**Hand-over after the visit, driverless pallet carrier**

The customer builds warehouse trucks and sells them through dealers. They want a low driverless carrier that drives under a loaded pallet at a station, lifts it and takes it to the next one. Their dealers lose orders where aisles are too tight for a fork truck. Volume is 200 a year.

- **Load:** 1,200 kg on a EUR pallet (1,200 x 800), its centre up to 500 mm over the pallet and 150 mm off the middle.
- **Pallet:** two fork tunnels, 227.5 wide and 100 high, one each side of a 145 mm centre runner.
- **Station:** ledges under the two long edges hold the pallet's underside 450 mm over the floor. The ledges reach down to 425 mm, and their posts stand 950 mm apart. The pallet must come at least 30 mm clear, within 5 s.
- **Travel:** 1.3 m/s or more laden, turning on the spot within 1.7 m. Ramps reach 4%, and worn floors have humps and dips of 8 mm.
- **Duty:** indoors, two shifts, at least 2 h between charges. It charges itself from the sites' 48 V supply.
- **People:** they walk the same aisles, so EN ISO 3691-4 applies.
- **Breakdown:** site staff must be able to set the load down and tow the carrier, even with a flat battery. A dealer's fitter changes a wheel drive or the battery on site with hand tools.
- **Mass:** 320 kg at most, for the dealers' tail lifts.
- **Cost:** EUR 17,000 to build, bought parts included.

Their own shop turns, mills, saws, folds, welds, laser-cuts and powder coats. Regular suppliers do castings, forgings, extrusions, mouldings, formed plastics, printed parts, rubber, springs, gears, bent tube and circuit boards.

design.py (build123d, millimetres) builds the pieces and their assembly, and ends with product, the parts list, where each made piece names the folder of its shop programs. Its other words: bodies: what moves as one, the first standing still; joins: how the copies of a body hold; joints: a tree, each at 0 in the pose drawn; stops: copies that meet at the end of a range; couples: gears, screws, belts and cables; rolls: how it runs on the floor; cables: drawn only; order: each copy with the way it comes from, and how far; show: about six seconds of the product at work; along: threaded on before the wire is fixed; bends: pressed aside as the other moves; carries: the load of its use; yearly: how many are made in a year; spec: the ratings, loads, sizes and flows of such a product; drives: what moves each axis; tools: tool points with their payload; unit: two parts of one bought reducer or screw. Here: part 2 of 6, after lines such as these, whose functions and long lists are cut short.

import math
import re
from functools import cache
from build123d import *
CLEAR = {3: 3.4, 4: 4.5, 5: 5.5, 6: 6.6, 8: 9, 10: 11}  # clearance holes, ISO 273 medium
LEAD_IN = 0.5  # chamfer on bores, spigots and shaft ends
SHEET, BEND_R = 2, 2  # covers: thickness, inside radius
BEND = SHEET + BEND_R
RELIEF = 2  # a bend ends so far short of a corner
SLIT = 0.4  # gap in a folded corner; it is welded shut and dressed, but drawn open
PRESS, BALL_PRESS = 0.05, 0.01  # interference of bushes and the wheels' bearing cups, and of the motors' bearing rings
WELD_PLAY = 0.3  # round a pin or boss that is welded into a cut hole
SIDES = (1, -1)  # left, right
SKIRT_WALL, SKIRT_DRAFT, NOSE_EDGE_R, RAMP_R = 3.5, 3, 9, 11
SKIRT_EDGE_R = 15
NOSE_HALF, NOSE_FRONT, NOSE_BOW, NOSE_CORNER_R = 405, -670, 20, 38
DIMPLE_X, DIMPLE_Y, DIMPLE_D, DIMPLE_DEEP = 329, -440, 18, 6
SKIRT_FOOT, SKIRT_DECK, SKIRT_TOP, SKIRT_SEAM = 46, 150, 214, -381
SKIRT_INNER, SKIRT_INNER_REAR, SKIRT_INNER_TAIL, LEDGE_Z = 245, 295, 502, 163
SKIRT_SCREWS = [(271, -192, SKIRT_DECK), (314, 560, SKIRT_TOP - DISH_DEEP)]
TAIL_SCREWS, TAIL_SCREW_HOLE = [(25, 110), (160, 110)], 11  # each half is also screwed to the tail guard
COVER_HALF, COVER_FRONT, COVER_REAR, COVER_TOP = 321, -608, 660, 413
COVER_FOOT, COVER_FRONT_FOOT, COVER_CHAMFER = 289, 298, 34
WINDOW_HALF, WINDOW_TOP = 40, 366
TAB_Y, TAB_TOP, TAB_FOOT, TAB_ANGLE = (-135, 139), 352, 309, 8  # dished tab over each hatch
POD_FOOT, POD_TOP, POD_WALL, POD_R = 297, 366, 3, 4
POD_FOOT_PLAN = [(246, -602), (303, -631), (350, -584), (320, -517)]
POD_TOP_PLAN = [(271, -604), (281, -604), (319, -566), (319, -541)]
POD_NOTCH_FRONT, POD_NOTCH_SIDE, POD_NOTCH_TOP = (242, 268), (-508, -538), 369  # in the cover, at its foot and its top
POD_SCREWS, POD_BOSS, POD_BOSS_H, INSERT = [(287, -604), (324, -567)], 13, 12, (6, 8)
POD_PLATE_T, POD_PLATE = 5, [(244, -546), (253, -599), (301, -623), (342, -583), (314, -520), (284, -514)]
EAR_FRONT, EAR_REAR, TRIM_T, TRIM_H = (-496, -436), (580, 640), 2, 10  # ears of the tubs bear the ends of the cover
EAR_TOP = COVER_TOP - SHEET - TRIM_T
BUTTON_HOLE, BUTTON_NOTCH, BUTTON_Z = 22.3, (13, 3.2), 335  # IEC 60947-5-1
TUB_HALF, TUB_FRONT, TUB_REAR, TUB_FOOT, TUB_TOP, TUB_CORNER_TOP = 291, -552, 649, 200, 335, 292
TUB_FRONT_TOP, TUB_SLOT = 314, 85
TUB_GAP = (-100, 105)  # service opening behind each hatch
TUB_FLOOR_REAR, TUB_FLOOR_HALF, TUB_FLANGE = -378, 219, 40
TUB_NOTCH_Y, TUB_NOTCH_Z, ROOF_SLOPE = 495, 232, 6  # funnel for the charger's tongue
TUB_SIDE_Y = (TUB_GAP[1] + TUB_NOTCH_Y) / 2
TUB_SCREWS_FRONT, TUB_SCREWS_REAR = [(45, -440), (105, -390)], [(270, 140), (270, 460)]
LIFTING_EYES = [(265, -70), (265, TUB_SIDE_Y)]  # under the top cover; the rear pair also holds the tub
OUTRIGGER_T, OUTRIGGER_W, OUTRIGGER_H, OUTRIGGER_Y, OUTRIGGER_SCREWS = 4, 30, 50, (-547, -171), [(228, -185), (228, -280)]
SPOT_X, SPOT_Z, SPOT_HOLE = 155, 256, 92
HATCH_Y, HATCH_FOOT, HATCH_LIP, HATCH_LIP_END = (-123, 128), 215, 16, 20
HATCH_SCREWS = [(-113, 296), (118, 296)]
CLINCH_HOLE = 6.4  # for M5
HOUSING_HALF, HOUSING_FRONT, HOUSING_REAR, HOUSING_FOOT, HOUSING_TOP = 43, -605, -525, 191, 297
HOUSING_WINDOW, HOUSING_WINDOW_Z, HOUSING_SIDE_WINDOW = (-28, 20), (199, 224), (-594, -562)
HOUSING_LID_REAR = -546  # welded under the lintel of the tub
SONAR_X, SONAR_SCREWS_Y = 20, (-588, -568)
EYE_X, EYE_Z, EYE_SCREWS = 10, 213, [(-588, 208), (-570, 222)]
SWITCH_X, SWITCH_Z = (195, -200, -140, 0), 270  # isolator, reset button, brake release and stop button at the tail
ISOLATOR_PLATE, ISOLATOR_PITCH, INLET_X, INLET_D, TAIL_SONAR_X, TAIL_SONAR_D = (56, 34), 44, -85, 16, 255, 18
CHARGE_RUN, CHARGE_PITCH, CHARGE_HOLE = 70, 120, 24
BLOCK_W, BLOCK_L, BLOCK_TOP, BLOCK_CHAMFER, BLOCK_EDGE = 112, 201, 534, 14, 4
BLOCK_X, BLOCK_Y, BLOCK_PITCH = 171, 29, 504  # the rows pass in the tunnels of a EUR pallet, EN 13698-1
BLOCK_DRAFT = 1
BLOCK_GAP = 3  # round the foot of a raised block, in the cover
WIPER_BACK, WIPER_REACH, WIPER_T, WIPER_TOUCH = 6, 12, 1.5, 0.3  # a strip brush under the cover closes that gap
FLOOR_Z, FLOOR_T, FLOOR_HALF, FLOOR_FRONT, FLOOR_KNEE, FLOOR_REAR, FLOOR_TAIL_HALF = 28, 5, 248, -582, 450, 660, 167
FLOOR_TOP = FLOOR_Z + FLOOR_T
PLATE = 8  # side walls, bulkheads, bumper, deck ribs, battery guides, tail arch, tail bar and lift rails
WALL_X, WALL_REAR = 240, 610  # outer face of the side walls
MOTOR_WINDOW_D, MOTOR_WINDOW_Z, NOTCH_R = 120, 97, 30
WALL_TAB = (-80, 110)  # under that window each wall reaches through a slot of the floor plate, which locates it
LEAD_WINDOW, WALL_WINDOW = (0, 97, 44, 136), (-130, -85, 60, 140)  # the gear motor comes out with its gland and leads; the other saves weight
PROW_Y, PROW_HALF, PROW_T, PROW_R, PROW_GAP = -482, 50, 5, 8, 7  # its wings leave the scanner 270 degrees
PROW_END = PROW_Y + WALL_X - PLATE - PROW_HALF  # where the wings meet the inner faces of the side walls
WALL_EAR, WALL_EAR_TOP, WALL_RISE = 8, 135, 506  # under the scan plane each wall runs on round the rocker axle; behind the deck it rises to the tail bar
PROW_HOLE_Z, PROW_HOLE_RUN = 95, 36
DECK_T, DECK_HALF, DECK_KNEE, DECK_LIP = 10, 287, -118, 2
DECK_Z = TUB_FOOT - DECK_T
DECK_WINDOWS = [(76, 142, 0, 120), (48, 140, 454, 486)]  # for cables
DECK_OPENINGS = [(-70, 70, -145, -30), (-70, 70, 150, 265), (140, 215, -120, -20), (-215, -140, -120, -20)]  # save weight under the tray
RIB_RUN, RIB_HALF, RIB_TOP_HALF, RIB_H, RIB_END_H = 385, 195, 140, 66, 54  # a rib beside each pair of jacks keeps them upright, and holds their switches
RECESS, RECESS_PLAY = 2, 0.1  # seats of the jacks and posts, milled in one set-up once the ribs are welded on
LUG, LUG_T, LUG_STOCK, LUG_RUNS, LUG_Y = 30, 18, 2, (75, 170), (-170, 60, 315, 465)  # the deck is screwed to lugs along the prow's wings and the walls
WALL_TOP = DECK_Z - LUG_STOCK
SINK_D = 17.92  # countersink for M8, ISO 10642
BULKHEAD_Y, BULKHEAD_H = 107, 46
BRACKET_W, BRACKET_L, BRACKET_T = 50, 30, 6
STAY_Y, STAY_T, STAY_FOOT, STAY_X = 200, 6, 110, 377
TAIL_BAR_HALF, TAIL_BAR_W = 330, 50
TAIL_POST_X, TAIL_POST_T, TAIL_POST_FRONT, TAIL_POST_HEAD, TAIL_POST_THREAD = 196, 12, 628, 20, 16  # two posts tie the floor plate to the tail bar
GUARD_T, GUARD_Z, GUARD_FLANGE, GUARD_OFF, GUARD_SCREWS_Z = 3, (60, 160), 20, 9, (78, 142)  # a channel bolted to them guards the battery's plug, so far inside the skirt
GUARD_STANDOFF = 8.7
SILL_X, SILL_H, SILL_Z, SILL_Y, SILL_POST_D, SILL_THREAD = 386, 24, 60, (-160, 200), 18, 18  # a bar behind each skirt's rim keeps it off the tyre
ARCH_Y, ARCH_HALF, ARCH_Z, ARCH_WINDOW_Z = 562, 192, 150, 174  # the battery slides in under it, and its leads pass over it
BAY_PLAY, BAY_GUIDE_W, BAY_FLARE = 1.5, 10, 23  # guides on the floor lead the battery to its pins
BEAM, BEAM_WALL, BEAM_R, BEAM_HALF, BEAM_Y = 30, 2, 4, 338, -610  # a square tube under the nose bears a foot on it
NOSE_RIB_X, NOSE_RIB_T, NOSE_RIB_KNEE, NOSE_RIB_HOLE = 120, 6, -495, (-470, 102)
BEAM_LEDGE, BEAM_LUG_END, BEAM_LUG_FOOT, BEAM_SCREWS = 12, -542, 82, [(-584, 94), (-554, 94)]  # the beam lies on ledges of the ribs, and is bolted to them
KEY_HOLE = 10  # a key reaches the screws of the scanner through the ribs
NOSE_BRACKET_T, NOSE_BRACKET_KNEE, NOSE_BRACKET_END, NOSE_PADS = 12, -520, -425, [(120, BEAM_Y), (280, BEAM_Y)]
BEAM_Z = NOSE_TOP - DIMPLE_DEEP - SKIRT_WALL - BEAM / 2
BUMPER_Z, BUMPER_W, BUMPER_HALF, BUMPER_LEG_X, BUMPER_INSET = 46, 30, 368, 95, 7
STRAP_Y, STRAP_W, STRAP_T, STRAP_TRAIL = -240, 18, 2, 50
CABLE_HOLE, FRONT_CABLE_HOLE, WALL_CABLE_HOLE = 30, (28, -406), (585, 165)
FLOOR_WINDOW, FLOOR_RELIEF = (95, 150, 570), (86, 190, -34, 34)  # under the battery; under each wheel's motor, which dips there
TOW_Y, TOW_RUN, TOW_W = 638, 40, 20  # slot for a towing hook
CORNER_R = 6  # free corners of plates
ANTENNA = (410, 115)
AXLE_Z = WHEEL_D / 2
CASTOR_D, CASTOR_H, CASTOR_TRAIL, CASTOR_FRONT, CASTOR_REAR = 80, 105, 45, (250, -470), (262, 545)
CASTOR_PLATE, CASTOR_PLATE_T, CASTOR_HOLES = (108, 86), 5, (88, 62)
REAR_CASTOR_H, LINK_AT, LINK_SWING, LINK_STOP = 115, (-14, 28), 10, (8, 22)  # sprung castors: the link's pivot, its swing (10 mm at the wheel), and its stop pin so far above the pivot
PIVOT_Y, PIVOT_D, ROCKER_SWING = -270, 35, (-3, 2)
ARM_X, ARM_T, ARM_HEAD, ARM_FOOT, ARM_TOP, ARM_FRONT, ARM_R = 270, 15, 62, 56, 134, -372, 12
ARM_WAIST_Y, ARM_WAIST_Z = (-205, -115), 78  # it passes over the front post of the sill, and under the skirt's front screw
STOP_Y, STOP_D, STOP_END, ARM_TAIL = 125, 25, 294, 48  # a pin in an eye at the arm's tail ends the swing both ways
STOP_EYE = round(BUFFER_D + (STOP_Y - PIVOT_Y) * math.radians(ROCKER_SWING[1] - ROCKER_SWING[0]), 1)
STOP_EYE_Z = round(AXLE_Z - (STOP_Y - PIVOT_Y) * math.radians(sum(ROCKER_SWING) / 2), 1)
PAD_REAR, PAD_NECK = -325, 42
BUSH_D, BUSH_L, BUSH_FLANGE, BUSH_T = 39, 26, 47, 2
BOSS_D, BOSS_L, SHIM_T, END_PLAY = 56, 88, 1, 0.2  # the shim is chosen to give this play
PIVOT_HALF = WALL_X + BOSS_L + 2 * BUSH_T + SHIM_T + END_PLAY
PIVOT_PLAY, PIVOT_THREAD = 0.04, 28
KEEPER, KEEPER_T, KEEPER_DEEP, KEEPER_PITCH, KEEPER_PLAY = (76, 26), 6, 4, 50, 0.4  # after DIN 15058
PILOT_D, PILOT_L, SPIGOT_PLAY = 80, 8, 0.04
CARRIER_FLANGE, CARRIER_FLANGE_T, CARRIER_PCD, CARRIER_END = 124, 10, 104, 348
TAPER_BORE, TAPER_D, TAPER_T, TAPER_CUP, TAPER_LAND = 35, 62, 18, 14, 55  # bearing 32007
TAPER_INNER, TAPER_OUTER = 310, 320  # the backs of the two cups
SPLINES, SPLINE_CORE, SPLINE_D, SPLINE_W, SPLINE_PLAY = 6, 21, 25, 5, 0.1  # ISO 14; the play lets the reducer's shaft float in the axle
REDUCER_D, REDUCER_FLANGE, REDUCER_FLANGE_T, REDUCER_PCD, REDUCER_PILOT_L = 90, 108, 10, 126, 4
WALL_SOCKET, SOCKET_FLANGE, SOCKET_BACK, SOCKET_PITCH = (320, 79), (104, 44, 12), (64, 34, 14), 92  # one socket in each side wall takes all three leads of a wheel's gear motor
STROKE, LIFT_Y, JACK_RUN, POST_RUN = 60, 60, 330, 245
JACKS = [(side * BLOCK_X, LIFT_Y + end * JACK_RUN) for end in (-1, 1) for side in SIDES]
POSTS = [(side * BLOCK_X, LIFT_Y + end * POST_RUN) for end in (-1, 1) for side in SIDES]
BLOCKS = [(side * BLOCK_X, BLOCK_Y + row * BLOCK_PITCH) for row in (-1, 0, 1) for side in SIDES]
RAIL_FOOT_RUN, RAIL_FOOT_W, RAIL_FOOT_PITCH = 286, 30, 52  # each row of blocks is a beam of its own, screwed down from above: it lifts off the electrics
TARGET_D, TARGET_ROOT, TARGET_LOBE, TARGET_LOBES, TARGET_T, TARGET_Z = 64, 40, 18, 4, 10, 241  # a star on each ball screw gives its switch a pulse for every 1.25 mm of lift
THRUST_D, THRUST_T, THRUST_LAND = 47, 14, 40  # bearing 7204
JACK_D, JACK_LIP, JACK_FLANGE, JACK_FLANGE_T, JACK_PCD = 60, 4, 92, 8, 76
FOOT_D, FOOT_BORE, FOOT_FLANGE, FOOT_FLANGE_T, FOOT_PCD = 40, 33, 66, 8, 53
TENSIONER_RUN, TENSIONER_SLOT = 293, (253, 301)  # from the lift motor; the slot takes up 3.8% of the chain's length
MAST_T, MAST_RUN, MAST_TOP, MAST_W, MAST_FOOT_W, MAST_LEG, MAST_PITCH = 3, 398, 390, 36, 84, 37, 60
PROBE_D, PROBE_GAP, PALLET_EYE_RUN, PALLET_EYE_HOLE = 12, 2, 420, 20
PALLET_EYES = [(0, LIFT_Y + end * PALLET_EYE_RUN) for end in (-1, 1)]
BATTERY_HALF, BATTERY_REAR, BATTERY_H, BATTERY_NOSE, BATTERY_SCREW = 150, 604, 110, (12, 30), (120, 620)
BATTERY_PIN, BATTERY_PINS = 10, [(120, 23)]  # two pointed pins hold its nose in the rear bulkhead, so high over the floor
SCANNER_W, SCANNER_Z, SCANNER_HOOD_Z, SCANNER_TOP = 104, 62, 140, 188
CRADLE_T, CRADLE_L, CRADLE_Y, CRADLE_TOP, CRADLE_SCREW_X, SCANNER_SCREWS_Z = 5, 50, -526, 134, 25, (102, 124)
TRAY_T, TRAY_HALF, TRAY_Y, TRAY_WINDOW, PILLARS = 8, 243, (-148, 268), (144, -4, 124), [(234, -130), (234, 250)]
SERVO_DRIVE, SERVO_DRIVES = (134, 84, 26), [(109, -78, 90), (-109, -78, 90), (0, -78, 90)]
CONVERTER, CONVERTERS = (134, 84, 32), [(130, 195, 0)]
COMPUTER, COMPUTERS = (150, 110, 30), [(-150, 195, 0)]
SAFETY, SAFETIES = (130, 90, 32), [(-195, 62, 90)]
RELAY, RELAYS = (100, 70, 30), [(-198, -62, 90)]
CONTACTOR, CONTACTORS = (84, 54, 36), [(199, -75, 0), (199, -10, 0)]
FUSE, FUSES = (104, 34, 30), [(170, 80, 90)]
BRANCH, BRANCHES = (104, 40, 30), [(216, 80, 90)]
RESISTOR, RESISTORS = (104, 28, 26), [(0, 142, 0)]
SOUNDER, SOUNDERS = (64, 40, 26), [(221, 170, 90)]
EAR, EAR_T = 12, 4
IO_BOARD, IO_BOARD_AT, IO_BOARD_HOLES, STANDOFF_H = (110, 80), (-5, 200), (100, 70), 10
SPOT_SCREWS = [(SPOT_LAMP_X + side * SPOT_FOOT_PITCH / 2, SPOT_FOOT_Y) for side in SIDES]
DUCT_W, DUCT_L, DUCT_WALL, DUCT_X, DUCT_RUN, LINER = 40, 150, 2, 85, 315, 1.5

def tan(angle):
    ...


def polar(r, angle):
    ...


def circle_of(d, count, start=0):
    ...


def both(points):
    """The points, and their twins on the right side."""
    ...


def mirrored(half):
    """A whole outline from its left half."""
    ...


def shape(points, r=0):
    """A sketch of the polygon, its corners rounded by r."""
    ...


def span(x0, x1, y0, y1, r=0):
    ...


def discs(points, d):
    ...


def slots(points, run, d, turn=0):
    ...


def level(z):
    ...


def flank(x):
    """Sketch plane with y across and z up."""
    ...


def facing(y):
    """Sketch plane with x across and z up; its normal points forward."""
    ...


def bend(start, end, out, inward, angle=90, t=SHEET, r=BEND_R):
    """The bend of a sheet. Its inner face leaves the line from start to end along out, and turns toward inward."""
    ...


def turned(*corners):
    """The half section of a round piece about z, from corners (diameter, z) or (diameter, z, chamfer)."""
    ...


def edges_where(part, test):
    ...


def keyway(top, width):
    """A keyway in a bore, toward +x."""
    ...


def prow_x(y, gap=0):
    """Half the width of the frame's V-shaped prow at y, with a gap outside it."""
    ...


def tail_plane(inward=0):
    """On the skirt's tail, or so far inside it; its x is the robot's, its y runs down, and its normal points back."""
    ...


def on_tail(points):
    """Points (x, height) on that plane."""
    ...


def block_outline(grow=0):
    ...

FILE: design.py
def make_top_cover():
    """A tray folded from one sheet. It is screwed to the guide posts, and its ends rest on the ears of the tubs."""
    x, front, rear, under, top = COVER_HALF - BEND, COVER_FRONT + BEND, COVER_REAR - BEND, COVER_TOP - SHEET, COVER_TOP - BEND
    corner = COVER_CHAMFER - BEND * (2 - math.sqrt(2))
    a, b = Vector(x - corner, front, under), Vector(x, front + corner, under)
    along, out, down = (b - a).normalized(), Vector(1, -1).normalized(), (0, 0, -1)
    reach = BEND_R * tan(22.5) - SLIT / 2  # a flange runs past its bend, into the mitre
    tab = Plane((COVER_HALF - BEND, 0, TAB_TOP), x_dir=(0, 1, 0), z_dir=(1, 0, -tan(TAB_ANGLE))).offset(BEND_R)
    with BuildPart() as half:
        with BuildSketch(level(under)):
            add(shape([(0, front), (a.X, a.Y), (b.X, b.Y), (x, rear), (0, rear)]))
            with Locations(*[p for p in BLOCKS if p[0] > 0]):
                add(block_outline(STROKE * tan(BLOCK_DRAFT) + (BLOCK_TOP - COVER_TOP) * tan(BLOCK_DRAFT) + BLOCK_GAP), mode=Mode.SUBTRACT)
            add(discs(POSTS, CLEAR[6]), mode=Mode.SUBTRACT)
            add(discs(PALLET_EYES, PALLET_EYE_HOLE), mode=Mode.SUBTRACT)
        extrude(amount=SHEET)
        add(bend((0, front, under), a - Vector(RELIEF, 0), (0, -1, 0), down))  # front, with the sensor window
        extrude(facing(COVER_FRONT + SHEET) * shape([
            (0, top), (a.X + reach, top), (a.X + reach, POD_NOTCH_TOP), (POD_NOTCH_FRONT[1], POD_NOTCH_TOP), (POD_NOTCH_FRONT[0], COVER_FRONT_FOOT),
            (WINDOW_HALF, COVER_FRONT_FOOT), (WINDOW_HALF, WINDOW_TOP), (0, WINDOW_TOP)]), SHEET)
        add(bend(a + along * RELIEF, b - along * RELIEF, out, down))  # chamfered corner
        extrude(Plane((a.X, a.Y, 0), x_dir=along, z_dir=out).offset(BEND_R) * span(-reach, (b - a).length + reach, POD_NOTCH_TOP, top), SHEET)
        add(bend(b + Vector(0, RELIEF), (x, rear - RELIEF, under), (1, 0, 0), down))  # side, slit for the tab
        extrude(flank(COVER_HALF - SHEET) * shape([
            (b.Y - reach, top), (COVER_REAR, top), (COVER_REAR, COVER_FOOT), (TAB_Y[1], COVER_FOOT), (TAB_Y[1], TAB_TOP), (TAB_Y[0], TAB_TOP), (TAB_Y[0], COVER_FOOT),
            (POD_NOTCH_SIDE[0], COVER_FOOT), (POD_NOTCH_SIDE[1], POD_NOTCH_TOP), (b.Y - reach, POD_NOTCH_TOP)]), SHEET)
        add(bend((COVER_HALF - SHEET, TAB_Y[0] + SHEET, TAB_TOP), (COVER_HALF - SHEET, TAB_Y[1] - SHEET, TAB_TOP), down, (-1, 0, 0), TAB_ANGLE))
        extrude(tab * span(TAB_Y[0] + SHEET, TAB_Y[1] - SHEET, TAB_FOOT - TAB_TOP, 0), SHEET)
        add(bend((0, rear, under), (x - RELIEF, rear, under), (0, 1, 0), down))  # rear
        extrude(facing(COVER_REAR) * span(0, COVER_HALF - SHEET - SLIT, COVER_FOOT, top), SHEET)
        mirror(about=Plane.YZ)
    return half.part


def make_block_wiper():
    """A strip brush, stuck under the cover; z = 0 is its sticky face. Drawn as it sits: its bristles are 1.5 longer, and bend aside as the block's draft and scatter ask"""
    side = (BLOCK_TOP - COVER_TOP + SHEET + WIPER_BACK - WIPER_T) * tan(BLOCK_DRAFT)
    with BuildPart() as wiper:
        extrude(block_outline(side + WIPER_REACH + WIPER_BACK) - block_outline(side + WIPER_REACH), -WIPER_BACK)
        extrude(level(-WIPER_BACK) * (block_outline(side + WIPER_REACH) - block_outline(side - WIPER_TOUCH)), WIPER_T)
    return wiper.part


def ear(y0, y1):
    """Rises from a tub's wall to the cover."""
    return span(y0, y1, TUB_TOP - 2 * SHEET, EAR_TOP, SHEET)


def make_front_tub():
    x, front, floor, foot = TUB_HALF - BEND, TUB_FRONT + BEND, TUB_FOOT + SHEET, TUB_FOOT + BEND
    notch, inner = HOUSING_HALF - 2 * SHEET, TUB_HALF - SHEET - SLIT
    with BuildPart() as tub:
        with BuildSketch(level(TUB_FOOT)):
            add(shape([(0, HOUSING_REAR), (notch, HOUSING_REAR), (notch, front), (x, front), (x, TUB_GAP[0]), (TUB_HALF - TUB_FLANGE, TUB_GAP[0]),
                       (TUB_HALF - TUB_FLANGE, TRAY_Y[0] - SHEET), (TUB_FLOOR_HALF, TRAY_Y[0] - SHEET), (TUB_FLOOR_HALF, JACKS[0][1] - 2 * TUB_FLANGE),
                       (BLOCK_X - TUB_FLANGE, TUB_FLOOR_REAR), (0, TUB_FLOOR_REAR)]))
            add(discs(TUB_SCREWS_FRONT + OUTRIGGER_SCREWS, CLEAR[5]), mode=Mode.SUBTRACT)
            add(discs([FRONT_CABLE_HOLE], CABLE_HOLE + 1), mode=Mode.SUBTRACT)
        extrude(amount=SHEET)
        add(bend((TUB_SLOT, front, floor), (x, front, floor), (0, -1, 0), (0, 0, 1)))  # front wall, with a lintel over the sensor housing
        extrude(facing(TUB_FRONT + SHEET) * shape([
            (TUB_SLOT, foot), (inner, foot), (inner, TUB_CORNER_TOP), (POD_NOTCH_FRONT[0], TUB_CORNER_TOP), (POD_NOTCH_FRONT[0], TUB_FRONT_TOP),
            (0, TUB_FRONT_TOP), (0, HOUSING_TOP), (TUB_SLOT, HOUSING_TOP)]), SHEET)
        add(bend((x, front, floor), (x, TUB_GAP[0], floor), (1, 0, 0), (0, 0, 1)))  # side wall
        with BuildSketch(flank(TUB_HALF - SHEET)):
            add(shape([(TUB_FRONT, foot), (TUB_GAP[0], foot), (TUB_GAP[0], TUB_TOP), (POD_NOTCH_SIDE[0] - 2 * SHEET, TUB_TOP), (POD_NOTCH_SIDE[0] - 2 * SHEET, TUB_CORNER_TOP), (TUB_FRONT, TUB_CORNER_TOP)]))
            add(ear(*EAR_FRONT))
            add(discs([HATCH_SCREWS[0]], CLINCH_HOLE), mode=Mode.SUBTRACT)
        extrude(amount=SHEET)
        mirror(about=Plane.YZ)
        extrude(facing(TUB_FRONT + SHEET) * discs([(SPOT_X, SPOT_Z)], SPOT_HOLE), SHEET, mode=Mode.SUBTRACT)
        extrude(level(TUB_FOOT) * discs(SPOT_SCREWS, CLINCH_HOLE), SHEET, mode=Mode.SUBTRACT)
    return tub.part


def make_outrigger():
    """An angle that carries a corner of the front tub. It is drawn about its middle, to serve on both sides; its front holes are plug welded"""
    half, middle = (OUTRIGGER_Y[1] - OUTRIGGER_Y[0]) / 2, sum(OUTRIGGER_Y) / 2
    t, seat, web = OUTRIGGER_T, TUB_FOOT + SHEET, TUB_FLOOR_HALF + OUTRIGGER_W
    with BuildPart() as outrigger:
        with BuildSketch(level(seat)):
            add(span(TUB_FLOOR_HALF, web - 2 * t, -half, half))
            add(discs([(x, end * (y - middle)) for x, y in OUTRIGGER_SCREWS for end in SIDES], CLEAR[5]), mode=Mode.SUBTRACT)
        extrude(amount=t)
        add(bend((web - 2 * t, -half, seat + t), (web - 2 * t, half, seat + t), (1, 0, 0), (0, 0, 1), t=t, r=t))
        extrude(flank(web - t) * span(-half, half, seat + 2 * t, seat + OUTRIGGER_H), t)
    return outrigger.part


def make_pod_plate():
    """Welded on a corner of the front tub; takes a blow on the stop button"""
    with BuildPart() as plate:
        with BuildSketch():
            add(shape(POD_PLATE, POD_R))
            add(discs(POD_SCREWS, CLEAR[5]), mode=Mode.SUBTRACT)
        extrude(amount=POD_PLATE_T)
    return plate.part


def roof_plane():
    """The upper face of the sloping roof over the charger's funnel; its y runs to the tail."""
    edge = TUB_NOTCH_Z + (TUB_REAR - TUB_NOTCH_Y) * tan(ROOF_SLOPE)
    return Plane((0, TUB_REAR - BEND, edge + BEND), x_dir=(1, 0, 0), z_dir=(0, -tan(ROOF_SLOPE), 1)).offset(-BEND_R)


def make_tub_tail():
    x, rear, roof = TUB_HALF - BEND, TUB_REAR - BEND, roof_plane()
    edge = roof.offset(BEND_R).origin.Z
    roof_half, wall = x - 2 * SHEET, TUB_REAR - SHEET
    with BuildPart() as tub:
        extrude(facing(TUB_REAR) * span(0, x, edge, TUB_TOP), SHEET)
        add(bend((0, wall, edge), (roof_half, wall, edge), (0, 0, -1), (0, -1, 0), 90 - ROOF_SLOPE))  # roof
        with BuildSketch(roof):
            add(span(0, roof_half, TUB_NOTCH_Y - rear, 0))
            add(discs([(CHARGE_PITCH / 2, -CHARGE_RUN)], CLEAR[5]), mode=Mode.SUBTRACT)
            add(discs([(CHARGE_PITCH / 4, -CHARGE_RUN)], CHARGE_HOLE), mode=Mode.SUBTRACT)
        extrude(amount=-SHEET)
        add(bend((x, wall, edge), (x, wall, TUB_TOP), (1, 0, 0), (0, -1, 0)))  # cheek
        extrude(flank(TUB_HALF - SHEET) * (shape([(rear, TUB_TOP), (TUB_NOTCH_Y, TUB_TOP), (TUB_NOTCH_Y, TUB_NOTCH_Z), (rear, edge - BEND)]) + ear(*EAR_REAR)), SHEET)
        mirror(about=Plane.YZ)
        with BuildSketch(facing(TUB_REAR)):  # a notch keeps each button from turning, and two screws the isolator
            add(discs([(x, SWITCH_Z) for x in SWITCH_X], BUTTON_HOLE))
            with Locations(*[(x, SWITCH_Z) for x in SWITCH_X[1:]]):
                add(keyway(*BUTTON_NOTCH))
            add(discs(around([(SWITCH_X[0], SWITCH_Z)], ISOLATOR_PITCH, 2), CLEAR[4]))
            add(discs([(INLET_X, SWITCH_Z)], INLET_D + 0.2))
            add(discs(both([(TAIL_SONAR_X, SWITCH_Z)]), TAIL_SONAR_D + 0.5))
        extrude(amount=SHEET, mode=Mode.SUBTRACT)
    return tub.part


def make_tub_side():
    """About its own middle, so that it serves on both sides. It is butt-welded to the tail"""
    half, wall, foot = TUB_NOTCH_Y - TUB_SIDE_Y, TUB_HALF - SHEET, TUB_FOOT + BEND
    with BuildPart() as side:
        with BuildSketch(flank(wall)):
            add(span(-half, half, foot, TUB_TOP))
            add(discs(both([(TUB_SIDE_Y - HATCH_SCREWS[1][0], HATCH_SCREWS[1][1])]), CLINCH_HOLE), mode=Mode.SUBTRACT)
        extrude(amount=SHEET)
        add(bend((wall, -half, foot), (wall, half, foot), (0, 0, -1), (-1, 0, 0)))
        with BuildSketch(level(TUB_FOOT)):
            add(span(TUB_HALF - TUB_FLANGE, TUB_HALF - BEND, -half, half))
            add(discs([(x, y - TUB_SIDE_Y) for x, y in TUB_SCREWS_REAR], CLEAR[5]), mode=Mode.SUBTRACT)
            add(discs([(LIFTING_EYES[1][0], 0)], CLEAR[10]), mode=Mode.SUBTRACT)
        extrude(amount=SHEET)
    return side.part


def make_hatch():
    """About its own middle; its lip covers the gap to the skirt."""
    half, middle = (HATCH_Y[1] - HATCH_Y[0]) / 2, sum(HATCH_Y) / 2
    lip, foot = half - HATCH_LIP_END, HATCH_FOOT + BEND
    with BuildPart() as hatch:
        with BuildSketch(Plane.YZ):
            add(span(-half, half, foot, TUB_TOP))
            add(discs([(y - middle, z) for y, z in HATCH_SCREWS], CLEAR[5]), mode=Mode.SUBTRACT)
        extrude(amount=SHEET)
        add(bend((SHEET, -lip, foot), (SHEET, lip, foot), (0, 0, -1), (1, 0, 0)))
        extrude(level(HATCH_FOOT) * span(BEND, HATCH_LIP, -lip, lip), SHEET)
    return hatch.part


def make_sensor_housing():
    x, wall, top, seat = HOUSING_HALF - BEND, HOUSING_FRONT + SHEET, HOUSING_TOP - BEND, TUB_FOOT + SHEET
    with BuildPart() as housing:
        extrude(facing(wall) * span(0, x, HOUSING_FOOT, top), SHEET)
        add(bend((0, wall, top), (x, wall, top), (0, 0, 1), (0, 1, 0)))  # lid
        extrude(level(HOUSING_TOP - SHEET) * span(0, HOUSING_HALF - SHEET - SLIT, HOUSING_FRONT + BEND, HOUSING_LID_REAR), SHEET)
        add(bend((x, wall, HOUSING_FOOT), (x, wall, top), (1, 0, 0), (0, 1, 0)))  # cheek, standing on the tub's floor
        extrude(flank(HOUSING_HALF - SHEET) * shape([
            (HOUSING_FRONT + BEND, HOUSING_FOOT), (TUB_FRONT - SHEET, HOUSING_FOOT), (TUB_FRONT - SHEET, seat), (HOUSING_REAR, seat),
            (HOUSING_REAR, HOUSING_TOP - 2 * HOUSING_HALF / 3), (HOUSING_LID_REAR, HOUSING_TOP), (HOUSING_FRONT + BEND, HOUSING_TOP)]), SHEET)
        mirror(about=Plane.YZ)
        extrude(facing(wall) * span(*HOUSING_WINDOW, *HOUSING_WINDOW_Z, SHEET), SHEET, mode=Mode.SUBTRACT)
        extrude(flank(-HOUSING_HALF) * span(*HOUSING_SIDE_WINDOW, *HOUSING_WINDOW_Z, SHEET), SHEET, mode=Mode.SUBTRACT)
        extrude(flank(HOUSING_HALF - SHEET) * discs(EYE_SCREWS, CLEAR[3]), SHEET, mode=Mode.SUBTRACT)
        extrude(level(HOUSING_TOP - SHEET) * discs([(SONAR_X, y) for y in SONAR_SCREWS_Y], CLEAR[4]), SHEET, mode=Mode.SUBTRACT)
    return housing.part


def button_plane(side=1):
    """The sloping facet of a pod, at its stop button."""
    foot, top = ((Vector(*plan[1], z) + Vector(*plan[2], z)) / 2 for plan, z in ((POD_FOOT_PLAN, POD_FOOT), (POD_TOP_PLAN, POD_TOP)))
    at = foot + (top - foot) * ((BUTTON_Z - POD_FOOT) / (POD_TOP - POD_FOOT))
    normal = Vector(1, 1, 0).cross(top - foot)
    return Plane((side * at.X, at.Y, at.Z), x_dir=(side, 1, 0), z_dir=(side * normal.X, normal.Y, normal.Z))


@cache
def make_button_pod_left():
    def hull(inset):
        with BuildPart() as solid:
            for plan, z in ((POD_FOOT_PLAN, POD_FOOT), (POD_TOP_PLAN, POD_TOP)):
                with BuildSketch(level(z)) as section:
                    add(shape([*plan, (plan[0][0], plan[-1][1])]))
                    if inset:
                        offset(amount=-inset, kind=Kind.INTERSECTION)
            loft(ruled=True)
            fillet(edges_where(solid, lambda box: box.size.Z > 1 and box.max.X > TUB_HALF and box.min.Y < POD_TOP_PLAN[2][1]), POD_R + POD_WALL - inset)
        return solid.part

    back = Plane((*POD_FOOT_PLAN[0], 0), x_dir=Vector(POD_FOOT_PLAN[-1]) - Vector(POD_FOOT_PLAN[0]), z_dir=(POD_FOOT_PLAN[-1][1] - POD_FOOT_PLAN[0][1], POD_FOOT_PLAN[0][0] - POD_FOOT_PLAN[-1][0], 0))
    with BuildPart() as pod:
        add(hull(0))
        with BuildPart(mode=Mode.SUBTRACT):  # hollow between floor and roof
            add(hull(POD_WALL))
            split(bisect_by=level(POD_FOOT + POD_WALL))
            split(bisect_by=level(POD_TOP - POD_WALL), keep=Keep.BOTTOM)
        split(bisect_by=back.offset(-POD_WALL))
        extrude(level(POD_FOOT) * discs(POD_SCREWS, POD_BOSS), POD_BOSS_H)  # bosses for two inserts
        extrude(level(POD_FOOT) * discs(POD_SCREWS, INSERT[0]), POD_BOSS_H, mode=Mode.SUBTRACT)
        extrude(button_plane().offset(1) * (discs([(0, 0)], BUTTON_HOLE) + keyway(*BUTTON_NOTCH)), -2 * POD_WALL, mode=Mode.SUBTRACT)
        extrude(button_plane().offset(-POD_WALL) * discs([(0, 0)], 2 * BUTTON_HOLE), -POD_TOP + POD_FOOT, mode=Mode.SUBTRACT)  # room for the contacts
    return pod.part


def make_button_pod_right():
    return mirror(make_button_pod_left(), Plane.YZ)


# ================================================================ frame: a weldment of laser-cut plate
def around(centres, d, count, start=0):
    return [(x + u, y + v) for x, y in centres for u, v in circle_of(d, count, start)]


def castor_holes(x=0, y=0):
    return [(x + side * CASTOR_HOLES[0] / 2, y + end * CASTOR_HOLES[1] / 2) for side in SIDES for end in SIDES]


def unit_holes(size, places):
    return [(x + side * u, y + side * v) for x, y, turn in places for u, v in [polar((size[0] - EAR) / 2, turn)] for side in SIDES]


def mast_screws():
    return both([(MAST_PITCH / 2, LIFT_Y + end * (MAST_RUN + MAST_LEG * 2 / 3)) for end in (-1, 1)])


def io_board_holes(x=0, y=0):
    return [(x + side * IO_BOARD_HOLES[0] / 2, y + end * IO_BOARD_HOLES[1] / 2) for side in SIDES for end in SIDES]


def on_wing(run, inward=0, side=1):
    """A point so far along a wing of the prow, and so far behind its outer face."""
    at = Vector(PROW_HALF, PROW_Y) + Vector(polar(run, 45)) + Vector(polar(inward, 135))
    return side * at.X, at.Y


UNITS = [(SERVO_DRIVE, SERVO_DRIVES), (CONVERTER, CONVERTERS), (COMPUTER, COMPUTERS), (SAFETY, SAFETIES), (RELAY, RELAYS), (CONTACTOR, CONTACTORS), (FUSE, FUSES), (SOUNDER, SOUNDERS),
         (BRANCH, BRANCHES), (RESISTOR, RESISTORS)]
UNIT_SCREWS = [hole for size, places in UNITS for hole in unit_holes(size, places)]
KEEPER_Y = PIVOT_Y + PIVOT_D / 2 - KEEPER_DEEP + KEEPER_PLAY / 2 + KEEPER[1] / 2  # upright, behind the axle
KEEPER_SCREWS = [(KEEPER_Y, AXLE_Z + side * KEEPER_PITCH / 2) for side in SIDES]
SILL_POSTS = [(y, SILL_Z) for y in SILL_Y]
RAIL_FEET = [(side * BLOCK_X, LIFT_Y + end * RAIL_FOOT_RUN) for side in SIDES for end in (-1, 1)]
GUARD_FACE = SKIRT_WALL + GUARD_OFF
TENSIONERS = [(0, LIFT_Y + end * TENSIONER_RUN) for end in (-1, 1)]
WING_LUGS, WALL_LUGS = both([on_wing(run, PROW_T + LUG / 2) for run in LUG_RUNS]), both([(WALL_X - PLATE - LUG / 2, y) for y in LUG_Y])
LUGS = WING_LUGS + WALL_LUGS
TAIL_BAR_Y, TAIL_BAR_Z = 575, SKIRT_SCREWS[1][2] - SKIRT_WALL - PLATE


def make_floor_plate():
    land = FLOOR_HALF - WALL_X
    tongue, tail = SCANNER_W / 2 + 2 * CRADLE_T, TAIL_POST_X + TAIL_POST_T / 2 + CORNER_R
    with BuildPart() as floor:
        with BuildSketch():
            add(shape(mirrored([(tongue, FLOOR_FRONT), (tongue, PROW_Y + tongue - prow_x(PROW_Y, land)), (FLOOR_HALF, PROW_Y + FLOOR_HALF - prow_x(PROW_Y, land)),
                                (FLOOR_HALF, FLOOR_KNEE), (FLOOR_TAIL_HALF, FLOOR_KNEE), (FLOOR_TAIL_HALF, WALL_REAR), (tail, TAIL_POST_FRONT - CORNER_R), (tail, FLOOR_REAR)]), CORNER_R))
            relief = span(*FLOOR_RELIEF, 2 * CORNER_R)
            add([relief, Rot(0, 0, 180) * relief], mode=Mode.SUBTRACT)
            with Locations(*both([(WALL_X - PLATE / 2, sum(WALL_TAB) / 2)])):
                Rectangle(PLATE + WELD_PLAY, WALL_TAB[1] - WALL_TAB[0] + 2 * WELD_PLAY, mode=Mode.SUBTRACT)
            add(slots([(0, TOW_Y)], TOW_RUN, TOW_W), mode=Mode.SUBTRACT)
            add(span(-FLOOR_WINDOW[0], *FLOOR_WINDOW, NOTCH_R), mode=Mode.SUBTRACT)
            add(discs(both([(CRADLE_SCREW_X, CRADLE_Y)]), CLEAR[5]), mode=Mode.SUBTRACT)
            add(discs(both([BATTERY_SCREW]), 6), mode=Mode.SUBTRACT)
            add(discs([(0, STRAP_Y)], 5), mode=Mode.SUBTRACT)
        extrude(amount=FLOOR_T)
    return floor.part


def make_battery_guide():
    x, front, rear = BATTERY_HALF + BAY_PLAY, BULKHEAD_Y + PLATE + BATTERY_NOSE[1], FLOOR_REAR - CORNER_R
    edge = [(x, front), (x, BATTERY_REAR), (x + BAY_FLARE, rear)]
    with BuildPart() as guide:
        extrude(shape([*edge, *[(u + BAY_GUIDE_W, v) for u, v in reversed(edge)]], CORNER_R / 2), PLATE)
    return guide.part


def make_side_wall():
    """Drawn flat: x runs to the tail, y up."""
    step, ear = REAR_CASTOR_H + ARM_T, PROW_END - WALL_EAR
    with BuildPart() as wall:
        with BuildSketch():
            add(shape([(PROW_END, FLOOR_TOP), (FLOOR_KNEE - PLATE, FLOOR_TOP), (FLOOR_KNEE, step - NOTCH_R), (FLOOR_KNEE + NOTCH_R, step), (WALL_REAR, step), (WALL_REAR, TAIL_BAR_Z),
                       (WALL_RISE, TAIL_BAR_Z), (WALL_RISE - PLATE, WALL_TOP), (PROW_END, WALL_TOP), (PROW_END, WALL_EAR_TOP + WALL_EAR), (ear, WALL_EAR_TOP), (ear, FLOOR_TOP + WALL_EAR)]))
            add(span(*WALL_TAB, FLOOR_Z, FLOOR_TOP))
            add([discs([(0, MOTOR_WINDOW_Z)], MOTOR_WINDOW_D), span(*LEAD_WINDOW, 2 * CORNER_R), span(*WALL_WINDOW, 2 * CORNER_R)], mode=Mode.SUBTRACT)
            with Locations(WALL_SOCKET):
                RectangleRounded(SOCKET_BACK[0] + 1, SOCKET_BACK[1] + 1, CORNER_R / 2, mode=Mode.SUBTRACT)
            add(discs(around([WALL_SOCKET], SOCKET_PITCH, 2), 5), mode=Mode.SUBTRACT)
            add(discs([WALL_CABLE_HOLE], CABLE_HOLE), mode=Mode.SUBTRACT)
            add(discs([(STOP_Y, AXLE_Z)], STOP_D + WELD_PLAY), mode=Mode.SUBTRACT)
            add(discs(SILL_POSTS, SILL_POST_D + WELD_PLAY), mode=Mode.SUBTRACT)
            add(discs([(PIVOT_Y, AXLE_Z)], PIVOT_D), mode=Mode.SUBTRACT)
            add(discs(KEEPER_SCREWS, CLEAR[6]), mode=Mode.SUBTRACT)
            add(discs([ANTENNA], 10), mode=Mode.SUBTRACT)
        extrude(amount=PLATE)
    return wall.part


def make_prow():
    tip = Vector(WALL_X - PLATE, PROW_END)
    inward, knee = Vector(-1, 1).normalized(), Vector(PROW_HALF, PROW_Y)
    with BuildPart() as prow:
        with BuildSketch(level(FLOOR_TOP)) as plan:
            inner_knee = knee + Vector(-tan(22.5), 1) * PROW_T
            add(shape([(0, PROW_Y), knee, tip, tip + inward * PROW_T, inner_knee, (0, PROW_Y + PROW_T)]))
            fillet(plan.vertices().sort_by_distance(knee)[0], PROW_R + PROW_T)
            fillet([v for v in plan.vertices() if (Vector(v) - inner_knee).length < 0.01], PROW_R)
        extrude(amount=WALL_TOP - FLOOR_TOP)
        wing = Plane((*on_wing(PROW_HOLE_RUN), PROW_HOLE_Z), z_dir=inward)
        extrude(wing * discs([(0, 0)], CABLE_HOLE), PROW_T, mode=Mode.SUBTRACT)
        mirror(about=Plane.YZ)
    return prow.part


def make_bulkhead():
    with BuildPart() as bulkhead:
        with BuildSketch():
            add(shape(mirrored([(WALL_X - PLATE - CORNER_R, 0), (WALL_X - PLATE, CORNER_R), (WALL_X - PLATE, BULKHEAD_H)])))
            add(discs(both(BATTERY_PINS), CLEAR[BATTERY_PIN]), mode=Mode.SUBTRACT)
        extrude(amount=PLATE)
    return bulkhead.part


def make_deck_lug():
    """All twelve are faced and tapped in one set-up of the welded frame."""
    with BuildPart() as lug:
        with BuildSketch():
            Rectangle(LUG, LUG)
            Circle(8 / 2, mode=Mode.SUBTRACT)
        extrude(amount=LUG_T)
    return lug.part


def make_deck(milled=True):
    """The base of the lift, which is built on the bench and lowered into the frame."""
    edge, (near, far) = WALL_X + DECK_LIP, TENSIONER_SLOT
    with BuildPart() as deck:
        with BuildSketch():
            add(shape(mirrored([(prow_x(PROW_Y - DECK_LIP, DECK_LIP), PROW_Y - DECK_LIP), (edge, PROW_Y + edge - prow_x(PROW_Y, DECK_LIP)), (edge, DECK_KNEE), (DECK_HALF, DECK_KNEE), (DECK_HALF, TUB_NOTCH_Y)]), CORNER_R))
            for x0, x1, y0, y1 in [*DECK_OPENINGS, *[(side * x0, side * x1, *ys) for side in SIDES for x0, x1, *ys in DECK_WINDOWS]]:
                add(span(x0, x1, y0, y1, 2 * CORNER_R), mode=Mode.SUBTRACT)
            add(discs(JACKS, THRUST_LAND), mode=Mode.SUBTRACT)
            add(discs([(0, LIFT_Y)], PILOT_D), mode=Mode.SUBTRACT)
            add(discs(both([FRONT_CABLE_HOLE]), CABLE_HOLE), mode=Mode.SUBTRACT)
            add(slots([(0, LIFT_Y + end * (near + far) / 2) for end in SIDES], far - near, CLEAR[8], 90), mode=Mode.SUBTRACT)
            add(discs(both(LIFTING_EYES), 10), mode=Mode.SUBTRACT)
            add(discs(LUGS, CLEAR[8]), mode=Mode.SUBTRACT)
            add(discs(around([(0, LIFT_Y)], REDUCER_PCD, 4, 45), 8), mode=Mode.SUBTRACT)
            add(discs([*around(JACKS, JACK_PCD, 4, 45), *around(POSTS, FOOT_PCD, 4, 45), *both(PILLARS)], 6), mode=Mode.SUBTRACT)
            add(discs([*both(TUB_SCREWS_FRONT + OUTRIGGER_SCREWS + TUB_SCREWS_REAR), *mast_screws(), *chain_guide_screws()], 5), mode=Mode.SUBTRACT)
        extrude(amount=DECK_T)
        if milled:
            with Locations(*[(x, y, DECK_T) for x, y in LUGS]):
                CounterSinkHole(CLEAR[8] / 2, SINK_D / 2, DECK_T, 90)
            extrude(level(DECK_T) * (discs(JACKS, JACK_FLANGE) + discs(POSTS, FOOT_FLANGE)), -RECESS, mode=Mode.SUBTRACT)
    return deck.part


def make_deck_rib():
    """Drawn flat: x runs across, y up. It bridges the cable ducts."""
    room = DUCT_W / 2 + CORNER_R / 2
    with BuildPart() as rib:
        with BuildSketch() as outline:
            add(shape(mirrored([(RIB_HALF, 0), (RIB_HALF, RIB_END_H), (RIB_TOP_HALF, RIB_H)])))
            fillet(outline.vertices().filter_by_position(Axis.Y, RIB_END_H, RIB_H), CORNER_R)
            with Locations(*both([(DUCT_X, DUCT_W / 4)])):
                RectangleRounded(2 * room, 2 * room + DUCT_W / 2, CORNER_R, mode=Mode.SUBTRACT)
            add(discs(both([(BLOCK_X, TARGET_Z - TUB_FOOT)]), PROBE_D), mode=Mode.SUBTRACT)  # M12 x 1
        extrude(amount=PLATE)
    return rib.part


def make_rear_castor_pad():
    with BuildPart() as pad:
        with BuildSketch():
            RectangleRounded(CASTOR_PLATE[0] + CORNER_R, CASTOR_PLATE[1], CORNER_R)
            add(discs(castor_holes(), 8), mode=Mode.SUBTRACT)
        extrude(amount=ARM_T)
    return pad.part


def make_stop_pin():
    """z is the distance from the robot's middle."""
    with BuildPart() as pin:
        revolve(turned((0, WALL_X - PLATE), (STOP_D, WALL_X - PLATE, 2), (STOP_D, STOP_END, 2), (0, STOP_END)))
    return pin.part


def make_skirt_bracket():
    x, y, _ = SKIRT_SCREWS[0]
    with BuildPart() as bracket:
        with BuildSketch() as plan:
            add(span(WALL_X, WALL_X + BRACKET_W, y - BRACKET_L / 2, y + BRACKET_L / 2))
            fillet(plan.vertices().group_by(Axis.X)[-1], CORNER_R)
            add(discs([(x, y)], 6), mode=Mode.SUBTRACT)
        extrude(amount=BRACKET_T)
    return bracket.part


def make_skirt_stay():
    """Bears a foot on the skirt's shoulder. Drawn flat: x runs outward, y up."""
    top, inner = SKIRT_TOP - SKIRT_WALL, SKIRT_INNER_REAR + SKIRT_WALL
    with BuildPart() as stay:
        with BuildSketch() as outline:
            add(shape([(WALL_X, STAY_FOOT), (STAY_X, DECK_Z - SKIRT_EDGE_R), (STAY_X, top), (inner, top), (inner, WALL_TOP), (WALL_X, WALL_TOP)]))
            fillet(outline.vertices().group_by(Axis.X)[-1], SKIRT_EDGE_R)
        extrude(amount=STAY_T)
    return stay.part

def make_sill_post():
    """z is the distance from the robot's middle."""
    with BuildPart() as post:
        revolve(turned((0, WALL_X - PLATE), (SILL_POST_D, WALL_X - PLATE, 2 * LEAD_IN), (SILL_POST_D, SILL_X, LEAD_IN), (0, SILL_X)))
        extrude(level(SILL_X) * discs([(0, 0)], 8), -SILL_THREAD, mode=Mode.SUBTRACT)
    return post.part


def make_sill():
    """About its own middle. It is unscrewed before the wheel or the rocker comes off."""
    run = SILL_Y[1] - SILL_Y[0]
    with BuildPart() as sill:
        extrude(span(-run / 2 - SILL_H / 2, run / 2 + SILL_H / 2, -SILL_H / 2, SILL_H / 2), PLATE)
        with Locations(*both([(run / 2, 0, PLATE)])):
            CounterSinkHole(CLEAR[8] / 2, SINK_D / 2, PLATE, 90)
    return sill.part


def make_bumper():
    """Stands close behind the nose, and takes a kick into the prow."""
    inner, outer, front = BUMPER_LEG_X, BUMPER_LEG_X + BUMPER_W, NOSE_FRONT + BUMPER_INSET
    tip, back = front + NOSE_BOW * (BUMPER_HALF / NOSE_HALF) ** 2, front + BUMPER_W
    half = [(BUMPER_HALF, tip), (BUMPER_HALF, tip + BUMPER_W / 2), (outer, back + CORNER_R), (outer, PROW_Y + outer - PROW_HALF), (inner, PROW_Y + inner - PROW_HALF), (inner, back)]
    with BuildPart() as bumper:
        with BuildSketch() as plan:
            with BuildLine():
                ThreePointArc((-BUMPER_HALF, tip), (0, front), (BUMPER_HALF, tip))
                Polyline(*mirrored(half))
            make_face()
            fillet(plan.vertices().filter_by_position(Axis.Y, front, FLOOR_FRONT), CORNER_R)
        extrude(amount=PLATE)
    return bumper.part


def make_tail_arch():
    """Stands on both rear castor pads, and keeps the side walls from twisting."""
    inner, foot, (x0, x1, y0, y1) = WALL_X - PLATE, REAR_CASTOR_H + ARM_T, DECK_WINDOWS[1]
    with BuildPart() as arch:
        with BuildSketch():
            add(span(-inner, inner, foot, TAIL_BAR_Z))
            add(span(-ARCH_HALF, ARCH_HALF, 0, ARCH_Z, NOTCH_R), mode=Mode.SUBTRACT)
            with Locations(*both([((x0 + x1) / 2, ARCH_WINDOW_Z)])):  # in line with the deck's rear windows
                RectangleRounded(x1 - x0, y1 - y0, 2 * CORNER_R, mode=Mode.SUBTRACT)
        extrude(amount=PLATE)
    return arch.part


def make_tail_bar():
    with BuildPart() as bar:
        with BuildSketch():
            RectangleRounded(2 * TAIL_BAR_HALF, TAIL_BAR_W, CORNER_R)
            add(discs(both([(SKIRT_SCREWS[1][0], SKIRT_SCREWS[1][1] - TAIL_BAR_Y)]), 6), mode=Mode.SUBTRACT)
        extrude(amount=PLATE)
    return bar.part


def make_tail_post():
    """A plate on edge. It stands on the floor plate, reaches under the tail bar, and its back leans like the skirt."""
    back, neck = tail_plane(GUARD_FACE + GUARD_T), TAIL_BAR_Z - TAIL_POST_HEAD
    rear = [(back.origin.Y - (z - back.origin.Z) * tan(SKIRT_DRAFT), z) for z in (FLOOR_TOP, TAIL_BAR_Z)]
    with BuildPart() as post:
        with BuildSketch(Plane.YZ):
            add(shape([(TAIL_POST_FRONT, FLOOR_TOP), *rear, (TAIL_BAR_Y, TAIL_BAR_Z), (TAIL_BAR_Y, neck), (TAIL_POST_FRONT - TAIL_POST_HEAD, neck), (TAIL_POST_FRONT, neck - TAIL_POST_HEAD)]))
        extrude(amount=TAIL_POST_T / 2, both=True)
        extrude(back * discs(on_tail([(0, z) for z in GUARD_SCREWS_Z]), 6), -TAIL_POST_THREAD, mode=Mode.SUBTRACT)
    return post.part


def make_tail_guard():
    """A channel whose back lies on z = 0; its y runs down. It comes off with four screws before the battery is drawn."""
    half, flange, t = TAIL_POST_X + TAIL_POST_T, TAIL_POST_X - TAIL_POST_T, GUARD_T
    low, high = (-z for z in GUARD_Z)
    with BuildPart() as guard:
        with BuildSketch():
            add(span(-half, half, high + 2 * t, low - 2 * t))
            add(discs(on_tail(both([(TAIL_POST_X, z) for z in GUARD_SCREWS_Z])), CLEAR[6]), mode=Mode.SUBTRACT)
            add(discs(on_tail(both(TAIL_SCREWS)), GUARD_STANDOFF), mode=Mode.SUBTRACT)
        extrude(amount=-t)
        for edge, way in ((low, 1), (high, -1)):
            add(bend((-flange, edge - way * 2 * t, -t), (flange, edge - way * 2 * t, -t), (0, way, 0), (0, 0, -1), t=t, r=t))
            extrude(level(-2 * t) * span(-flange, flange, edge - way * t, edge), 2 * t - GUARD_FLANGE)
    return guard.part


def make_nose_rib():
    """Stands on a leg of the bumper, and carries the nose beam. Drawn flat: x runs to the tail, y up."""
    root, tip, foot = PROW_Y + NOSE_RIB_X - NOSE_RIB_T / 2 - PROW_HALF, BEAM_Y + BEAM / 2, BUMPER_Z + PLATE
    ledge, end = BEAM_Z - BEAM / 2, BEAM_Y - BEAM / 2 + BEAM_R
    with BuildPart() as rib:
        with BuildSketch():
            add(shape([(root, foot), (root, BEAM_Z + BEAM / 2), (tip, BEAM_Z + BEAM / 2), (tip, ledge), (end, ledge), (end, ledge - BEAM_LEDGE), (tip, BEAM_LUG_FOOT), (NOSE_RIB_KNEE, foot)]))
            add(discs([NOSE_RIB_HOLE], CABLE_HOLE), mode=Mode.SUBTRACT)
            add(discs([(CRADLE_Y, z) for z in SCANNER_SCREWS_Z], KEY_HOLE), mode=Mode.SUBTRACT)
            add(discs(BEAM_SCREWS, 6), mode=Mode.SUBTRACT)
        extrude(amount=NOSE_RIB_T)
    return rib.part


def make_beam_lug():
    """Welded behind the nose beam, and screwed to the outside of a rib: with the beam off, the scanner is free. Drawn flat like the rib."""
    root, top = BEAM_Y + BEAM / 2, BEAM_Z + BEAM / 2
    with BuildPart() as lug:
        with BuildSketch() as outline:
            add(shape([(root, BEAM_LUG_FOOT), (BEAM_LUG_END, BEAM_LUG_FOOT), (BEAM_LUG_END, top - BEAM), (BEAM_LUG_END - BEAM, top), (root, top)]))
            fillet(outline.vertices().group_by(Axis.Y)[0], CORNER_R)
            add(discs(BEAM_SCREWS, CLEAR[6]), mode=Mode.SUBTRACT)
        extrude(amount=NOSE_RIB_T)
    return lug.part


def make_nose_beam():
    with BuildPart() as beam:
        with BuildSketch(Plane.YZ):
            RectangleRounded(BEAM, BEAM, BEAM_R)
            RectangleRounded(BEAM - 2 * BEAM_WALL, BEAM - 2 * BEAM_WALL, BEAM_R - BEAM_WALL, mode=Mode.SUBTRACT)
        extrude(amount=BEAM_HALF, both=True)
    return beam.part


def make_nose_bracket():
    """A plate on edge, from the beam back to a screw of the nose. The rocker slides out under it."""
    root, top = BEAM_Y + BEAM / 2, BEAM / 2
    with BuildPart() as bracket:
        with BuildSketch(Plane.YZ):
            add(shape([(root, -top), (NOSE_BRACKET_KNEE, 0), (NOSE_BRACKET_END, 0), (NOSE_BRACKET_END, top), (root, top)]))
        extrude(amount=NOSE_BRACKET_T / 2, both=True)
        extrude(discs([(0, DIMPLE_Y)], 6), top, mode=Mode.SUBTRACT)
    return bracket.part


# ================================================================ rockers and wheel ends
def make_rocker_arm():
    """Drawn flat: x runs to the tail, y up."""
    top, foot, tail = AXLE_Z + ARM_HEAD, AXLE_Z - ARM_HEAD, STOP_Y + ARM_TAIL
    with BuildPart() as arm:
        with BuildSketch() as outline:
            add(shape([(ARM_HEAD, foot), (tail, AXLE_Z - ARM_TAIL + CORNER_R), (tail, AXLE_Z + ARM_TAIL - CORNER_R), (ARM_HEAD, top), (-ARM_HEAD, top), (ARM_TOP - top - ARM_HEAD, ARM_TOP),
                       (PAD_REAR + ARM_R, ARM_TOP), (PAD_REAR, CASTOR_H + ARM_T), (PAD_REAR, CASTOR_H), (ARM_FRONT, CASTOR_H), (ARM_FRONT, CASTOR_H - 2 * ARM_R), (PIVOT_Y - BOSS_D / 2, ARM_FOOT),
                       (PIVOT_Y + BOSS_D / 2, ARM_FOOT), *[(y, ARM_WAIST_Z) for y in ARM_WAIST_Y], (-ARM_HEAD, foot)]))
            fillet(outline.vertices().filter_by_position(Axis.X, PIVOT_Y, tail + 1), ARM_R)
            add(discs([(STOP_Y, STOP_EYE_Z)], STOP_EYE), mode=Mode.SUBTRACT)
            add(discs([(0, AXLE_Z)], PILOT_D), mode=Mode.SUBTRACT)
            add(discs([(PIVOT_Y, AXLE_Z)], BOSS_D + WELD_PLAY), mode=Mode.SUBTRACT)
            add(discs([*around([(0, AXLE_Z)], CARRIER_PCD, 4), *around([(0, AXLE_Z)], REDUCER_PCD, 4, 45)], 8), mode=Mode.SUBTRACT)
        extrude(amount=ARM_T)
    return arm.part


def make_rocker_pad():
    (x, y), (width, length), arm = CASTOR_FRONT, CASTOR_PLATE, ARM_X + ARM_T / 2
    inner, outer = x - (width + CORNER_R) / 2, x + (width + CORNER_R) / 2
    with BuildPart() as pad:
        with BuildSketch():
            add(shape([(inner, y - length / 2), (outer, y - length / 2), (outer, y + length / 2), (arm + PAD_NECK / 2, PAD_REAR), (arm - PAD_NECK / 2, PAD_REAR), (inner, y + length / 2)], CORNER_R))
            add(discs(castor_holes(x, y), 8), mode=Mode.SUBTRACT)
        extrude(amount=ARM_T)
    return pad.part


def make_rocker_boss(stock=0):
    bore = BUSH_D - 2 * stock
    with BuildPart() as boss:
        revolve(turned((bore, 0, 2 * LEAD_IN + stock), (BOSS_D, 0, 2 * LEAD_IN), (BOSS_D, BOSS_L, 2 * LEAD_IN), (bore, BOSS_L, 2 * LEAD_IN + stock)))
    return boss.part


def make_rocker_axle():
    d, slot = PIVOT_D - PIVOT_PLAY, WALL_X - PLATE - KEEPER_T / 2
    with BuildPart() as axle:
        revolve(turned((0, -PIVOT_HALF), (d, -PIVOT_HALF, 2 * LEAD_IN), (d, PIVOT_HALF, 2 * LEAD_IN), (0, PIVOT_HALF)))
        for side in SIDES:
            extrude(level(side * PIVOT_HALF) * discs([(0, 0)], 10), -side * PIVOT_THREAD, mode=Mode.SUBTRACT)
        with Locations((0, PIVOT_D - KEEPER_DEEP, slot)):  # slot for the keeper
            Box(PIVOT_D, PIVOT_D, KEEPER_T + KEEPER_PLAY, mode=Mode.SUBTRACT)
    return axle.part


def make_keeper():
    with BuildPart() as keeper:
        with BuildSketch():
            RectangleRounded(*KEEPER, CORNER_R / 2)
            add(discs(both([(KEEPER_PITCH / 2, 0)]), 6), mode=Mode.SUBTRACT)
        extrude(amount=KEEPER_T)
    return keeper.part


def make_wheel_carrier():
    """Holds the two taper roller bearings and the seal. z is the distance from the robot's middle."""
    face, pilot, seat = ARM_X + ARM_T, PILOT_D - SPIGOT_PLAY, TAPER_D - PRESS
    with BuildPart() as carrier:
        revolve(turned((seat, face - PILOT_L, LEAD_IN), (pilot, face - PILOT_L, LEAD_IN), (pilot, face), (CARRIER_FLANGE, face, LEAD_IN), (CARRIER_FLANGE, face + CARRIER_FLANGE_T, LEAD_IN),
                       (PILOT_D, face + CARRIER_FLANGE_T, 2 * LEAD_IN), (PILOT_D, CARRIER_END, 2 * LEAD_IN), (seat, CARRIER_END, LEAD_IN),
                       (seat, TAPER_OUTER), (TAPER_LAND, TAPER_OUTER), (TAPER_LAND, TAPER_INNER), (seat, TAPER_INNER)))
        extrude(level(face) * discs(circle_of(CARRIER_PCD, 4), CLEAR[8]), CARRIER_FLANGE_T, mode=Mode.SUBTRACT)
    return carrier.part


def spline(play=0):
    with BuildSketch() as section:
        Circle((SPLINE_CORE + play) / 2)
        with PolarLocations(0, SPLINES):
            add(keyway((SPLINE_D + play) / 2, SPLINE_W + play))
    return section.sketch
